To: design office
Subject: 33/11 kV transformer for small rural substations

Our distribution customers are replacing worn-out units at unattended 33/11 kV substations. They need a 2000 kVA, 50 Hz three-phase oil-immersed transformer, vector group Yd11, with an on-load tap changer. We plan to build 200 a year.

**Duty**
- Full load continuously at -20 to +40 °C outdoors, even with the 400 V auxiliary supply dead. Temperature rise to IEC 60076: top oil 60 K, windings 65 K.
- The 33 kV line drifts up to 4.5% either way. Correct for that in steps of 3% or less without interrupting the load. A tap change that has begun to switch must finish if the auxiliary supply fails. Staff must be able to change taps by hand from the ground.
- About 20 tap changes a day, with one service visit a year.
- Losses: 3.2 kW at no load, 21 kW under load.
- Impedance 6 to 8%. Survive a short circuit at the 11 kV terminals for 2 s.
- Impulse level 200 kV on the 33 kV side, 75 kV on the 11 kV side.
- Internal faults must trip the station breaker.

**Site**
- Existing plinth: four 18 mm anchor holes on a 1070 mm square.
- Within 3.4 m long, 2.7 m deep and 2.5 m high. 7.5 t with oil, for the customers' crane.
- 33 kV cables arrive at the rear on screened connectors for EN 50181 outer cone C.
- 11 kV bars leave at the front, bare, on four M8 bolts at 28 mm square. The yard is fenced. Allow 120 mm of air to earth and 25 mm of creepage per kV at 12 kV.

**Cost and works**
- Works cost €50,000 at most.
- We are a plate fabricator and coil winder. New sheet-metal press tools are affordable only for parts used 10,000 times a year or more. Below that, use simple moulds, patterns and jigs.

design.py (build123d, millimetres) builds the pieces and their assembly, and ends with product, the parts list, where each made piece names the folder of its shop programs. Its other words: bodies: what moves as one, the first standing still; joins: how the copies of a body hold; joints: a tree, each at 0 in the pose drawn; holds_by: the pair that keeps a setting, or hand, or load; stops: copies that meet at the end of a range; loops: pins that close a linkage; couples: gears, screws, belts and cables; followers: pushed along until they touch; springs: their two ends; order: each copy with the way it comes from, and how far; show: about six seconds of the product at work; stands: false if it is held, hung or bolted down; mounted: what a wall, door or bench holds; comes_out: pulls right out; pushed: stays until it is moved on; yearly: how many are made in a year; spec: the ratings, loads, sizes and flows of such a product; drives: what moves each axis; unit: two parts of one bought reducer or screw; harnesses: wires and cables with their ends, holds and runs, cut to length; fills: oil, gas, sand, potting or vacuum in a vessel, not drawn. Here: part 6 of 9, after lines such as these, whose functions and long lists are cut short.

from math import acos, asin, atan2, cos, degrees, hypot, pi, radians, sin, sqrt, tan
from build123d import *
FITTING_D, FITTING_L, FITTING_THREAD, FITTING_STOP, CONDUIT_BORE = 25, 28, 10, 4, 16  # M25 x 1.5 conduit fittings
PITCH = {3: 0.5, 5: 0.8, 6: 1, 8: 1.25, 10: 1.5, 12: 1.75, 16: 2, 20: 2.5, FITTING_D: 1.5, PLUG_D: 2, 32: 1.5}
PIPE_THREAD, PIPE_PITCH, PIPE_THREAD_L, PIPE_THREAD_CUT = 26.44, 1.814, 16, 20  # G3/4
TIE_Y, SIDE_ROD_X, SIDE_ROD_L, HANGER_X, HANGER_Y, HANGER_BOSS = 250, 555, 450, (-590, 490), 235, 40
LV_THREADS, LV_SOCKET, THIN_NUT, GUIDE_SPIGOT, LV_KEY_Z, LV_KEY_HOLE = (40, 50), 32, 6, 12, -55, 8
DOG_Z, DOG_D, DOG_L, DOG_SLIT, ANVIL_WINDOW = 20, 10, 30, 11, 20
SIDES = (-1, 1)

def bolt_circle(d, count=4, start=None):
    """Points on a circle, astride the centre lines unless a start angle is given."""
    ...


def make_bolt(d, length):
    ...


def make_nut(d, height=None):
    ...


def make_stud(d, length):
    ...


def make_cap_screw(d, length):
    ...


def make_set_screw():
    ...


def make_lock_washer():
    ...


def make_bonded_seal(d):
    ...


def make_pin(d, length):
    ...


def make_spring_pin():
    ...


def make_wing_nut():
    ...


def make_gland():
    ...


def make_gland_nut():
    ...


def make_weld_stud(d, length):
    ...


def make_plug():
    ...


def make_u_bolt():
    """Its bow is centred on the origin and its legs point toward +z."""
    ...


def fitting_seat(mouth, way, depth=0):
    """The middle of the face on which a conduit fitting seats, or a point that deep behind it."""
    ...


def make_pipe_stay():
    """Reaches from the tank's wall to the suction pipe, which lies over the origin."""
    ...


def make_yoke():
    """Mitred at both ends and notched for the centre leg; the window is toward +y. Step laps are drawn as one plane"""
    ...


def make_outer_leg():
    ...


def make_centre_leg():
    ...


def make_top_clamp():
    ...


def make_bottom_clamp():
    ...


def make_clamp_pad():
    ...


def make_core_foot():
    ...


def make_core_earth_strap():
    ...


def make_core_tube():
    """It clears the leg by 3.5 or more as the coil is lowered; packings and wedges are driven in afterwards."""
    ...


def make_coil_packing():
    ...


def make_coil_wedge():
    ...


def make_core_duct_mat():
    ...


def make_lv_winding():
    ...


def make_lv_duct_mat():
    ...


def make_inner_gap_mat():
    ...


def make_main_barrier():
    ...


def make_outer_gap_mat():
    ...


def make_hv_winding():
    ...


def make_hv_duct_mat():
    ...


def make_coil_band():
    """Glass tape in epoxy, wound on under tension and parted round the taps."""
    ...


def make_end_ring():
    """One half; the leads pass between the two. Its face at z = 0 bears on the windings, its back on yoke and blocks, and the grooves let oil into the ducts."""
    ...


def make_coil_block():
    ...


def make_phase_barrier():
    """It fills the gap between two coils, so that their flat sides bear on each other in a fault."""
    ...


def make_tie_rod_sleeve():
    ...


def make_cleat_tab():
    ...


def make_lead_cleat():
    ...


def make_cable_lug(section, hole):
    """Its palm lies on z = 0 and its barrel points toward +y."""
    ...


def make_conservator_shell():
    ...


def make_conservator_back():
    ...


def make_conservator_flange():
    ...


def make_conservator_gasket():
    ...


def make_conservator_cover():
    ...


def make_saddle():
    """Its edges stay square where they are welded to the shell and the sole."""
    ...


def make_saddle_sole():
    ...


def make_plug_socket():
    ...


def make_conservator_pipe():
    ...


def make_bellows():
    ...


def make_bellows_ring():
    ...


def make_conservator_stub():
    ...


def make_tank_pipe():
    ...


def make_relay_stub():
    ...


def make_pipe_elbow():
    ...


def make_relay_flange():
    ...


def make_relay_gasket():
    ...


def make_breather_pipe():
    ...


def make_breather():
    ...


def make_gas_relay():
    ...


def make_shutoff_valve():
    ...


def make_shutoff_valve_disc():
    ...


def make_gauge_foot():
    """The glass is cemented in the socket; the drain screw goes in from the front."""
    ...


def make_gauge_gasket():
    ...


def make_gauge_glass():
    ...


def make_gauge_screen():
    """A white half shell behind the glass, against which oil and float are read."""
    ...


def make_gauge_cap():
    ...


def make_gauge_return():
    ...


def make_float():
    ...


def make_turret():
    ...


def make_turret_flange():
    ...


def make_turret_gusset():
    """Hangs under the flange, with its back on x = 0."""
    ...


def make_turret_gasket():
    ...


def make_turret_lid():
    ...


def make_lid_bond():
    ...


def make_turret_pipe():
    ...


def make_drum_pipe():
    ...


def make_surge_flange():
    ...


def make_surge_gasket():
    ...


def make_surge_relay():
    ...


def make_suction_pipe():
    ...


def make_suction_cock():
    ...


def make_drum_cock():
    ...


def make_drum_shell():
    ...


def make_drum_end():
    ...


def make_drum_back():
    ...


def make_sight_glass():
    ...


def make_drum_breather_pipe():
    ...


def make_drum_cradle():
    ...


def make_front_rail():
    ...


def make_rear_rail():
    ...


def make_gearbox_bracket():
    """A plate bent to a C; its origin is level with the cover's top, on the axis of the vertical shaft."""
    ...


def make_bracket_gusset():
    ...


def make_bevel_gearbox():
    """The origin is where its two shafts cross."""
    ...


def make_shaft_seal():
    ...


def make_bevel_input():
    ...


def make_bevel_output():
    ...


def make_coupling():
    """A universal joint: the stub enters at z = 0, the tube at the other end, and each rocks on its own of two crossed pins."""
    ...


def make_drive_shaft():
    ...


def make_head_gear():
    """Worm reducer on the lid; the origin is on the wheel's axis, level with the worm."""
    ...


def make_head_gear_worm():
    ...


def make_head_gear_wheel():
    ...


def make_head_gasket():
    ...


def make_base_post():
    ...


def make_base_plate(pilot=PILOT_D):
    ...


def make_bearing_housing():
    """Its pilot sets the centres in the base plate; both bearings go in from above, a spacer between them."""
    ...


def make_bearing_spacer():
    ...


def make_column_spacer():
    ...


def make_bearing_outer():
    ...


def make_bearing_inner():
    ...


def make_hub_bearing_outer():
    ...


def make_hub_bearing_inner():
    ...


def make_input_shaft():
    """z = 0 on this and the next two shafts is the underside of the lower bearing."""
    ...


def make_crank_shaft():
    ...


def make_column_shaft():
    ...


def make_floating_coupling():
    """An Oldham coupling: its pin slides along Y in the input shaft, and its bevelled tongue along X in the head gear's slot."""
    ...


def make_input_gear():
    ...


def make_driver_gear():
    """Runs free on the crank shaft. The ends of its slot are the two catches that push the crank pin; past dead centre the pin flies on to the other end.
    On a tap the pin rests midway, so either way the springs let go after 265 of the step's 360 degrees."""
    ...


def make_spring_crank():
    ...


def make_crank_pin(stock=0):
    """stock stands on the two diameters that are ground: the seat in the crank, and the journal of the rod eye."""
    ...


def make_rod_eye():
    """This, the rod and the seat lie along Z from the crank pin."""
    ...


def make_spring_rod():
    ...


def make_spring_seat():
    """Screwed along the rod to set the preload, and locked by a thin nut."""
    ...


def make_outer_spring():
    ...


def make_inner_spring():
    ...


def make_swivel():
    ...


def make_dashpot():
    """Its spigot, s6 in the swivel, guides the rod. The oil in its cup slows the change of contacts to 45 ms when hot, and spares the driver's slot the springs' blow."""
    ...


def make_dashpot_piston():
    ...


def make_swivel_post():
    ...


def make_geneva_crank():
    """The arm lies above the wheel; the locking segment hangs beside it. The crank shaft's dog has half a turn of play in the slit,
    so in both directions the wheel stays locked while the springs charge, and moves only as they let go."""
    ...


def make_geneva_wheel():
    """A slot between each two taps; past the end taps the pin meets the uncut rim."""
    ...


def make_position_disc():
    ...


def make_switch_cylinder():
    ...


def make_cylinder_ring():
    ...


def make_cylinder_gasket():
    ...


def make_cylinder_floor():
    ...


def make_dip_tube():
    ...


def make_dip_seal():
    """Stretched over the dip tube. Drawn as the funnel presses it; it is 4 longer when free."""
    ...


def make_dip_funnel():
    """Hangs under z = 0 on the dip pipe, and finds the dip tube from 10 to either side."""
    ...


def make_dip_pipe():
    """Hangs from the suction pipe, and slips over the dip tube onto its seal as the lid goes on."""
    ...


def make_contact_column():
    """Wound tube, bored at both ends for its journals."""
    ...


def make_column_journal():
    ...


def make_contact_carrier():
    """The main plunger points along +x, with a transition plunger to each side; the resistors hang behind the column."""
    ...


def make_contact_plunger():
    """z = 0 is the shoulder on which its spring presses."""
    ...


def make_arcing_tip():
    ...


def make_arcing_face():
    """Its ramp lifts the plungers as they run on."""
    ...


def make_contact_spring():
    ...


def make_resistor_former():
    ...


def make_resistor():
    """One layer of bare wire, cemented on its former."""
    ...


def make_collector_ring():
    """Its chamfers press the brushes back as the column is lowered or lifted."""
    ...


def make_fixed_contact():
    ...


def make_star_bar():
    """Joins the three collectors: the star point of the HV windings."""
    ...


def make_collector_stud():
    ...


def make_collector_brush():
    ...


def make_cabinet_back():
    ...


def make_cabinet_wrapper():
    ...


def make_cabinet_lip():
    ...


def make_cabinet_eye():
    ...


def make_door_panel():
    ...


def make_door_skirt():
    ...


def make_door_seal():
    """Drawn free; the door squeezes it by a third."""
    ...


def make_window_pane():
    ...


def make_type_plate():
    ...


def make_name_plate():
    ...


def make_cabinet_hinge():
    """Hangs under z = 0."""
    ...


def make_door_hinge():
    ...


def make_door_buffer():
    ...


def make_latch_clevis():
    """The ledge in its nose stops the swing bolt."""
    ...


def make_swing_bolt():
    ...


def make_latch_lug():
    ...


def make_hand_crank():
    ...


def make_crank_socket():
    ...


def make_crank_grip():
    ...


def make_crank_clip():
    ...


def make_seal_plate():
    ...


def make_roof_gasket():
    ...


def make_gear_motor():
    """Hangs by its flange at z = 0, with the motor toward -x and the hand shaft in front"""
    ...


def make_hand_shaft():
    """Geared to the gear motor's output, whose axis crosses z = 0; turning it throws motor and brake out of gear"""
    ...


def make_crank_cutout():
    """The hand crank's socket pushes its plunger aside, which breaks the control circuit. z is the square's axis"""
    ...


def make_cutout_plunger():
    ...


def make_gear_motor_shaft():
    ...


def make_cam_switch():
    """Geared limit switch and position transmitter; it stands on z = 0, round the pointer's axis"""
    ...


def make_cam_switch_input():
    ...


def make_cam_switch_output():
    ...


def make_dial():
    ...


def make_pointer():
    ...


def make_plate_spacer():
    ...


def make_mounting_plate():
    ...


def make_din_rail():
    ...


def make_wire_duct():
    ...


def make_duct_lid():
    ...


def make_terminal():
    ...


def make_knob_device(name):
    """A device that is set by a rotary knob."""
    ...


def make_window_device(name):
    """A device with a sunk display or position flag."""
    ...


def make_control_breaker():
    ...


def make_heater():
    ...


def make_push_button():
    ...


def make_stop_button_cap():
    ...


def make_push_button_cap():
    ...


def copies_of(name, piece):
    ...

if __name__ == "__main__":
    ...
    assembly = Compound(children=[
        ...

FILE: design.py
        *copies_of("Yoke", make_yoke()),  # Yoke
        *copies_of("Outer leg", make_outer_leg()),  # Outer leg
        *copies_of("Centre leg", make_centre_leg()),  # Centre leg
        *copies_of("Clamp pad", make_clamp_pad()),  # Clamp pad
        *copies_of("Bottom clamp", make_bottom_clamp()),  # Bottom clamp
        *copies_of("Top clamp", make_top_clamp()),  # Top clamp
        *copies_of("Core foot", make_core_foot()),  # Core foot
        *copies_of("Tie rod sleeve", make_tie_rod_sleeve()),  # Tie rod sleeve
        *copies_of("Core earth strap", make_core_earth_strap()),  # Core earth strap
        *copies_of("Coil block", make_coil_block()),  # Coil block
        *copies_of("End ring", make_end_ring()),  # End ring
        *copies_of("Core tube", make_core_tube()),  # Core tube
        *copies_of("Coil packing", make_coil_packing()),  # Coil packing
        *copies_of("Coil wedge", make_coil_wedge()),  # Coil wedge
        *copies_of("Core duct mat", make_core_duct_mat()),  # Core duct mat
        *copies_of("Coil band", make_coil_band()),  # Coil band
        *copies_of("LV winding", make_lv_winding()),  # LV winding
        *copies_of("Main barrier", make_main_barrier()),  # Main barrier
        *copies_of("HV winding", make_hv_winding()),  # HV winding
        *copies_of("LV duct mat", make_lv_duct_mat()),  # LV duct mat
        *copies_of("HV duct mat", make_hv_duct_mat()),  # HV duct mat
        *copies_of("Inner gap mat", make_inner_gap_mat()),  # Inner gap mat
        *copies_of("Outer gap mat", make_outer_gap_mat()),  # Outer gap mat
        *copies_of("Phase barrier", make_phase_barrier()),  # Phase barrier
        *copies_of("Cleat tab", make_cleat_tab()),  # Cleat tab
        *copies_of("Lead cleat", make_lead_cleat()),  # Lead cleat
        *copies_of("Cable lug 16 M10", make_cable_lug(16, 10.5)),  # Cable lug 16 M10
        *copies_of("Cable lug 16 M12", make_cable_lug(16, 13)),  # Cable lug 16 M12
        *copies_of("Cable lug 25 M12", make_cable_lug(25, 13)),  # Cable lug 25 M12
        *copies_of("Conservator shell", make_conservator_shell()),  # Conservator shell
        *copies_of("Conservator back", make_conservator_back()),  # Conservator back
        *copies_of("Conservator flange", make_conservator_flange()),  # Conservator flange
        *copies_of("Conservator gasket", make_conservator_gasket()),  # Conservator gasket
        *copies_of("Conservator cover", make_conservator_cover()),  # Conservator cover
        *copies_of("Saddle", make_saddle()),  # Saddle
        *copies_of("Saddle sole", make_saddle_sole()),  # Saddle sole
        *copies_of("Plug socket", make_plug_socket()),  # Plug socket
        *copies_of("Plug", make_plug()),  # Plug
        *copies_of("Drum cock", make_drum_cock()),  # Drum cock
        *copies_of("Breather pipe", make_breather_pipe()),  # Breather pipe
        *copies_of("Drum breather pipe", make_drum_breather_pipe()),  # Drum breather pipe
        *copies_of("Breather", make_breather()),  # Breather
        *copies_of("Conservator pipe", make_conservator_pipe()),  # Conservator pipe
        *copies_of("Bellows", make_bellows()),  # Bellows
        *copies_of("Bellows ring", make_bellows_ring()),  # Bellows ring
        *copies_of("Conservator stub", make_conservator_stub()),  # Conservator stub
        *copies_of("Tank pipe", make_tank_pipe()),  # Tank pipe
        *copies_of("Pipe elbow", make_pipe_elbow()),  # Pipe elbow
        *copies_of("Relay stub", make_relay_stub()),  # Relay stub
        *copies_of("Relay flange", make_relay_flange()),  # Relay flange
        *copies_of("Relay gasket", make_relay_gasket()),  # Relay gasket
        *copies_of("Gas relay", make_gas_relay()),  # Gas relay
        *copies_of("Shutoff valve", make_shutoff_valve()),  # Shutoff valve
        *copies_of("Shutoff valve disc", make_shutoff_valve_disc()),  # Shutoff valve disc
        *copies_of("Gauge gasket", make_gauge_gasket()),  # Gauge gasket
        *copies_of("Gauge foot", make_gauge_foot()),  # Gauge foot
        *copies_of("Gauge glass", make_gauge_glass()),  # Gauge glass
        *copies_of("Gauge screen", make_gauge_screen()),  # Gauge screen
        *copies_of("Gauge cap", make_gauge_cap()),  # Gauge cap
        *copies_of("Gauge return", make_gauge_return()),  # Gauge return
        *copies_of("Float", make_float()),  # Float
        *copies_of("Turret", make_turret()),  # Turret
        *copies_of("Turret flange", make_turret_flange()),  # Turret flange
        *copies_of("Turret gusset", make_turret_gusset()),  # Turret gusset
        *copies_of("Turret gasket", make_turret_gasket()),  # Turret gasket
        *copies_of("Turret lid", make_turret_lid()),  # Turret lid
        *copies_of("Lid bond", make_lid_bond()),  # Lid bond
        *copies_of("Front rail", make_front_rail()),  # Front rail
        *copies_of("Rear rail", make_rear_rail()),  # Rear rail
        *copies_of("Drum cradle", make_drum_cradle()),  # Drum cradle
        *copies_of("Drum shell", make_drum_shell()),  # Drum shell
        *copies_of("Drum end", make_drum_end()),  # Drum end
        *copies_of("Drum back", make_drum_back()),  # Drum back
        *copies_of("Sight glass", make_sight_glass()),  # Sight glass
        *copies_of("Turret pipe", make_turret_pipe()),  # Turret pipe
        *copies_of("Drum pipe", make_drum_pipe()),  # Drum pipe
        *copies_of("Surge relay", make_surge_relay()),  # Surge relay
        *copies_of("Surge gasket", make_surge_gasket()),  # Surge gasket
        *copies_of("Surge flange", make_surge_flange()),  # Surge flange
        *copies_of("Suction pipe", make_suction_pipe()),  # Suction pipe
        *copies_of("Dip pipe", make_dip_pipe()),  # Dip pipe
        *copies_of("Dip funnel", make_dip_funnel()),  # Dip funnel
        *copies_of("Suction cock", make_suction_cock()),  # Suction cock
        *copies_of("Pipe stay", make_pipe_stay()),  # Pipe stay
        *copies_of("U bolt", make_u_bolt()),  # U bolt
        *copies_of("Coupling", make_coupling()),  # Coupling
        *copies_of("Drive shaft", make_drive_shaft()),  # Drive shaft
        *copies_of("Gear motor shaft", make_gear_motor_shaft()),  # Gear motor shaft
        *copies_of("Hand shaft", make_hand_shaft()),  # Hand shaft
        *copies_of("Bevel input", make_bevel_input()),  # Bevel input
        *copies_of("Bevel output", make_bevel_output()),  # Bevel output
        *copies_of("Head gear worm", make_head_gear_worm()),  # Head gear worm
        *copies_of("Gearbox bracket", make_gearbox_bracket()),  # Gearbox bracket
        *copies_of("Bracket gusset", make_bracket_gusset()),  # Bracket gusset
        *copies_of("Bevel gearbox", make_bevel_gearbox()),  # Bevel gearbox
        *copies_of("Shaft seal", make_shaft_seal()),  # Shaft seal
        *copies_of("Head gear", make_head_gear()),  # Head gear
        *copies_of("Head gear wheel", make_head_gear_wheel()),  # Head gear wheel
        *copies_of("Head gasket", make_head_gasket()),  # Head gasket
        *copies_of("Base post", make_base_post()),  # Base post
        *copies_of("Base plate", make_base_plate()),  # Base plate
        *copies_of("Bearing housing", make_bearing_housing()),  # Bearing housing
        *copies_of("Bearing spacer", make_bearing_spacer()),  # Bearing spacer
        *copies_of("Column spacer", make_column_spacer()),  # Column spacer
        *copies_of("Bearing outer", make_bearing_outer()),  # Bearing outer
        *copies_of("Bearing inner", make_bearing_inner()),  # Bearing inner
        *copies_of("Input shaft", make_input_shaft()),  # Input shaft
        *copies_of("Floating coupling", make_floating_coupling()),  # Floating coupling
        *copies_of("Crank shaft", make_crank_shaft()),  # Crank shaft
        *copies_of("Column shaft", make_column_shaft()),  # Column shaft
        *copies_of("Input gear", make_input_gear()),  # Input gear
        *copies_of("Driver gear", make_driver_gear()),  # Driver gear
        *copies_of("Position disc", make_position_disc()),  # Position disc
        *copies_of("Spring crank", make_spring_crank()),  # Spring crank
        *copies_of("Crank pin", make_crank_pin()),  # Crank pin
        *copies_of("Rod eye", make_rod_eye()),  # Rod eye
        *copies_of("Spring rod", make_spring_rod()),  # Spring rod
        *copies_of("Spring seat", make_spring_seat()),  # Spring seat
        *copies_of("Inner spring", make_inner_spring()),  # Inner spring
        *copies_of("Outer spring", make_outer_spring()),  # Outer spring
        *copies_of("Swivel", make_swivel()),  # Swivel
        *copies_of("Dashpot", make_dashpot()),  # Dashpot
        *copies_of("Dashpot piston", make_dashpot_piston()),  # Dashpot piston
        *copies_of("Swivel post", make_swivel_post()),  # Swivel post
        *copies_of("Geneva crank", make_geneva_crank()),  # Geneva crank
        *copies_of("Hub bearing outer", make_hub_bearing_outer()),  # Hub bearing outer
        *copies_of("Hub bearing inner", make_hub_bearing_inner()),  # Hub bearing inner
        *copies_of("Geneva wheel", make_geneva_wheel()),  # Geneva wheel
        *copies_of("Switch cylinder", make_switch_cylinder()),  # Switch cylinder
        *copies_of("Cylinder floor", make_cylinder_floor()),  # Cylinder floor
        *copies_of("Dip tube", make_dip_tube()),  # Dip tube
        *copies_of("Dip seal", make_dip_seal()),  # Dip seal
        *copies_of("Cylinder ring", make_cylinder_ring()),  # Cylinder ring
        *copies_of("Cylinder gasket", make_cylinder_gasket()),  # Cylinder gasket
        *copies_of("Contact column", make_contact_column()),  # Contact column
        *copies_of("Column journal", make_column_journal()),  # Column journal
        *copies_of("Contact carrier", make_contact_carrier()),  # Contact carrier
        *copies_of("Resistor former", make_resistor_former()),  # Resistor former
        *copies_of("Resistor", make_resistor()),  # Resistor
        *copies_of("Collector ring", make_collector_ring()),  # Collector ring
        *copies_of("Contact plunger", make_contact_plunger()),  # Contact plunger
        *copies_of("Arcing tip", make_arcing_tip()),  # Arcing tip
        *copies_of("Contact spring", make_contact_spring()),  # Contact spring
        *copies_of("Fixed contact", make_fixed_contact()),  # Fixed contact
        *copies_of("Arcing face", make_arcing_face()),  # Arcing face
        *copies_of("Collector stud", make_collector_stud()),  # Collector stud
        *copies_of("Star bar", make_star_bar()),  # Star bar
        *copies_of("Collector brush", make_collector_brush()),  # Collector brush
        *copies_of("Cabinet back", make_cabinet_back()),  # Cabinet back
        *copies_of("Cabinet wrapper", make_cabinet_wrapper()),  # Cabinet wrapper
        *copies_of("Cabinet lip", make_cabinet_lip()),  # Cabinet lip
        *copies_of("Cabinet eye", make_cabinet_eye()),  # Cabinet eye
        *copies_of("Lock washer", make_lock_washer()),  # Lock washer
        *copies_of("Bonded seal M8", make_bonded_seal(8)),  # Bonded seal M8
        *copies_of("Bonded seal M10", make_bonded_seal(10)),  # Bonded seal M10
        *copies_of("Bonded seal M12", make_bonded_seal(12)),  # Bonded seal M12
        *copies_of("Plate spacer", make_plate_spacer()),  # Plate spacer
        *copies_of("Mounting plate", make_mounting_plate()),  # Mounting plate
        *copies_of("Gland", make_gland()),  # Gland
        *copies_of("Gland nut", make_gland_nut()),  # Gland nut
        *copies_of("Door panel", make_door_panel()),  # Door panel
        *copies_of("Door skirt", make_door_skirt()),  # Door skirt
        *copies_of("Door seal", make_door_seal()),  # Door seal
        *copies_of("Window pane", make_window_pane()),  # Window pane
        *copies_of("Type plate", make_type_plate()),  # Type plate
        *copies_of("Name plate", make_name_plate()),  # Name plate
        *copies_of("Cabinet hinge", make_cabinet_hinge()),  # Cabinet hinge
        *copies_of("Door hinge", make_door_hinge()),  # Door hinge
        *copies_of("Door buffer", make_door_buffer()),  # Door buffer
        *copies_of("Latch clevis", make_latch_clevis()),  # Latch clevis
        *copies_of("Swing bolt", make_swing_bolt()),  # Swing bolt
        *copies_of("Latch lug", make_latch_lug()),  # Latch lug
        *copies_of("Wing nut", make_wing_nut()),  # Wing nut
        *copies_of("Lock nut M6", make_nut(6, 6)),  # Lock nut M6
        *copies_of("Lock nut M8", make_nut(8, 8)),  # Lock nut M8
        *copies_of("Lock nut M20", make_nut(20, 20)),  # Lock nut M20
        *copies_of("Hand crank", make_hand_crank()),  # Hand crank
        *copies_of("Crank socket", make_crank_socket()),  # Crank socket
        *copies_of("Crank grip", make_crank_grip()),  # Crank grip
        *copies_of("Crank clip", make_crank_clip()),  # Crank clip
        *copies_of("Gear motor", make_gear_motor()),  # Gear motor
        *copies_of("Crank cutout", make_crank_cutout()),  # Crank cutout
        *copies_of("Cutout plunger", make_cutout_plunger()),  # Cutout plunger
        *copies_of("Seal plate", make_seal_plate()),  # Seal plate
        *copies_of("Roof gasket", make_roof_gasket()),  # Roof gasket
        *copies_of("Cam switch", make_cam_switch()),  # Cam switch
        *copies_of("Cam switch output", make_cam_switch_output()),  # Cam switch output
        *copies_of("Cam switch input", make_cam_switch_input()),  # Cam switch input
        *copies_of("Dial", make_dial()),  # Dial
        *copies_of("Pointer", make_pointer()),  # Pointer
        *copies_of("Set screw", make_set_screw()),  # Set screw
        *copies_of("DIN rail", make_din_rail()),  # DIN rail
        *copies_of("Wire duct", make_wire_duct()),  # Wire duct
        *copies_of("Duct lid", make_duct_lid()),  # Duct lid
        *copies_of("Motor breaker", make_knob_device("Motor breaker")),  # Motor breaker
        *copies_of("Control breaker", make_control_breaker()),  # Control breaker
        *copies_of("Contactor", make_window_device("Contactor")),  # Contactor
        *copies_of("Step relay", make_window_device("Step relay")),  # Step relay
        *copies_of("Push button", make_push_button()),  # Push button
        *copies_of("Push button cap", make_push_button_cap()),  # Push button cap
        *copies_of("Stop button", make_push_button()),  # Stop button
        *copies_of("Stop button cap", make_stop_button_cap()),  # Stop button cap
        *copies_of("Mode switch", make_knob_device("Mode switch")),  # Mode switch
        *copies_of("Counter", make_window_device("Counter")),  # Counter
        *copies_of("Voltage regulator", make_window_device("Voltage regulator")),  # Voltage regulator
        *copies_of("Terminal", make_terminal()),  # Terminal
        *copies_of("Thermostat", make_knob_device("Thermostat")),  # Thermostat
        *copies_of("Heater", make_heater()),  # Heater
        *copies_of("Bolt M10x25", make_bolt(10, 25)),  # Bolt M10x25
        *copies_of("Bolt M10x30", make_bolt(10, 30)),  # Bolt M10x30
        *copies_of("Bolt M10x35", make_bolt(10, 35)),  # Bolt M10x35
        *copies_of("Bolt M10x45", make_bolt(10, 45)),  # Bolt M10x45
        *copies_of("Bolt M12x20", make_bolt(12, 20)),  # Bolt M12x20
        *copies_of("Bolt M12x30", make_bolt(12, 30)),  # Bolt M12x30
        *copies_of("Bolt M12x35", make_bolt(12, 35)),  # Bolt M12x35
        *copies_of("Bolt M12x40", make_bolt(12, 40)),  # Bolt M12x40
        *copies_of("Bolt M12x50", make_bolt(12, 50)),  # Bolt M12x50
        *copies_of("Bolt M12x55", make_bolt(12, 55)),  # Bolt M12x55
        *copies_of("Bolt M12x60", make_bolt(12, 60)),  # Bolt M12x60
        *copies_of("Bolt M16x35", make_bolt(16, 35)),  # Bolt M16x35
        *copies_of("Bolt M16x90", make_bolt(16, 90)),  # Bolt M16x90
        *copies_of("Bolt M8x25", make_bolt(8, 25)),  # Bolt M8x25
        *copies_of("Brass nut M10", make_nut(10)),  # Brass nut M10
        *copies_of("Brass nut M12", make_nut(12)),  # Brass nut M12
        *copies_of("Brass nut M6", make_nut(6)),  # Brass nut M6
        *copies_of("Brass thin nut M12", make_nut(12, THIN_NUT)),  # Brass thin nut M12
        *copies_of("Nut M10", make_nut(10)),  # Nut M10
        *copies_of("Nut M12", make_nut(12)),  # Nut M12
        *copies_of("Nut M16", make_nut(16)),  # Nut M16
        *copies_of("Nut M20", make_nut(20)),  # Nut M20
        *copies_of("Pin 12x28", make_pin(12, 28)),  # Pin 12x28
        *copies_of("Spring pin", make_spring_pin()),  # Spring pin
        *copies_of("Pin 5x32", make_pin(5, 32)),  # Pin 5x32
        *copies_of("Pin 6x20", make_pin(6, 20)),  # Pin 6x20
        *copies_of("Pin 10x30", make_pin(DOG_D, DOG_L)),  # Pin 10x30
        *copies_of("Pin 6x40", make_pin(6, 40)),  # Pin 6x40
        *copies_of("Pin 8x80", make_pin(8, 80)),  # Pin 8x80
        *copies_of("Pin 8x40", make_pin(8, 40)),  # Pin 8x40
        *copies_of("Pin 8x60", make_pin(8, 60)),  # Pin 8x60
        *copies_of("Screw M5x8", make_cap_screw(5, 8)),  # Screw M5x8
        *copies_of("Screw M5x10", make_cap_screw(5, 10)),  # Screw M5x10
        *copies_of("Screw M5x35", make_cap_screw(5, 35)),  # Screw M5x35
        *copies_of("Screw M8x12", make_cap_screw(8, 12)),  # Screw M8x12
        *copies_of("Screw M8x20", make_cap_screw(8, 20)),  # Screw M8x20
        *copies_of("Stud M16x55", make_stud(16, 55)),  # Stud M16x55
        *copies_of("Stud M16x930", make_stud(16, 930)),  # Stud M16x930
        *copies_of("Stud M20x160", make_stud(20, 160)),  # Stud M20x160
        *copies_of("Stud M20x450", make_stud(20, SIDE_ROD_L)),  # Stud M20x450
        *copies_of("Thin nut M12", make_nut(12, THIN_NUT)),  # Thin nut M12
        *copies_of("Weld stud M10x25", make_weld_stud(10, 25)),  # Weld stud M10x25
        *copies_of("Weld stud M10x45", make_weld_stud(10, 45)),  # Weld stud M10x45
        *copies_of("Weld stud M12x25", make_weld_stud(12, 25)),  # Weld stud M12x25
        *copies_of("Weld stud M6x16", make_weld_stud(6, 16)),  # Weld stud M6x16
    ])


# ================================================================ The product
GREY, TANK_GREY, DARK, BROWN = "#b7b9b4 paint", "#82857f paint", "#36383a paint", "#3a2226 plastic"
STEEL, SHEET, COPPER, NBR = "mild steel S235", "steel DC01", "copper ETP", "rubber NBR"


def made(material, finish, *names, **more):
    return {name: {"folder": name.lower().replace(" ", "_"), "material": material, "finish": finish, **more} for name in names}


def bought(what, material, finish, grams, *threads):
    return {"bought": what, "material": material, "finish": finish, "grams": grams, **({"threads": list(threads)} if threads else {})}


def thread(d, start, end, male=False):
    pitch = PIPE_PITCH if d == PIPE_THREAD else PITCH[d]
    start, end = (p if isinstance(p, tuple) else (0, 0, p) for p in (start, end))
    return {"male": male, "d": d, "pitch": pitch, "from": start, "to": end}


def flange_threads(d, size, length, depth):
    """Tapped holes in both end faces of a unit that lies along X."""
    return [thread(d, (s * length / 2, u, v), (s * (length / 2 - depth), u, v)) for s in SIDES for u, v in bolt_circle(size[1])]


def entry_thread(mouth, way):
    return thread(FITTING_D, fitting_seat(mouth, way), fitting_seat(mouth, way, FITTING_THREAD + 2))
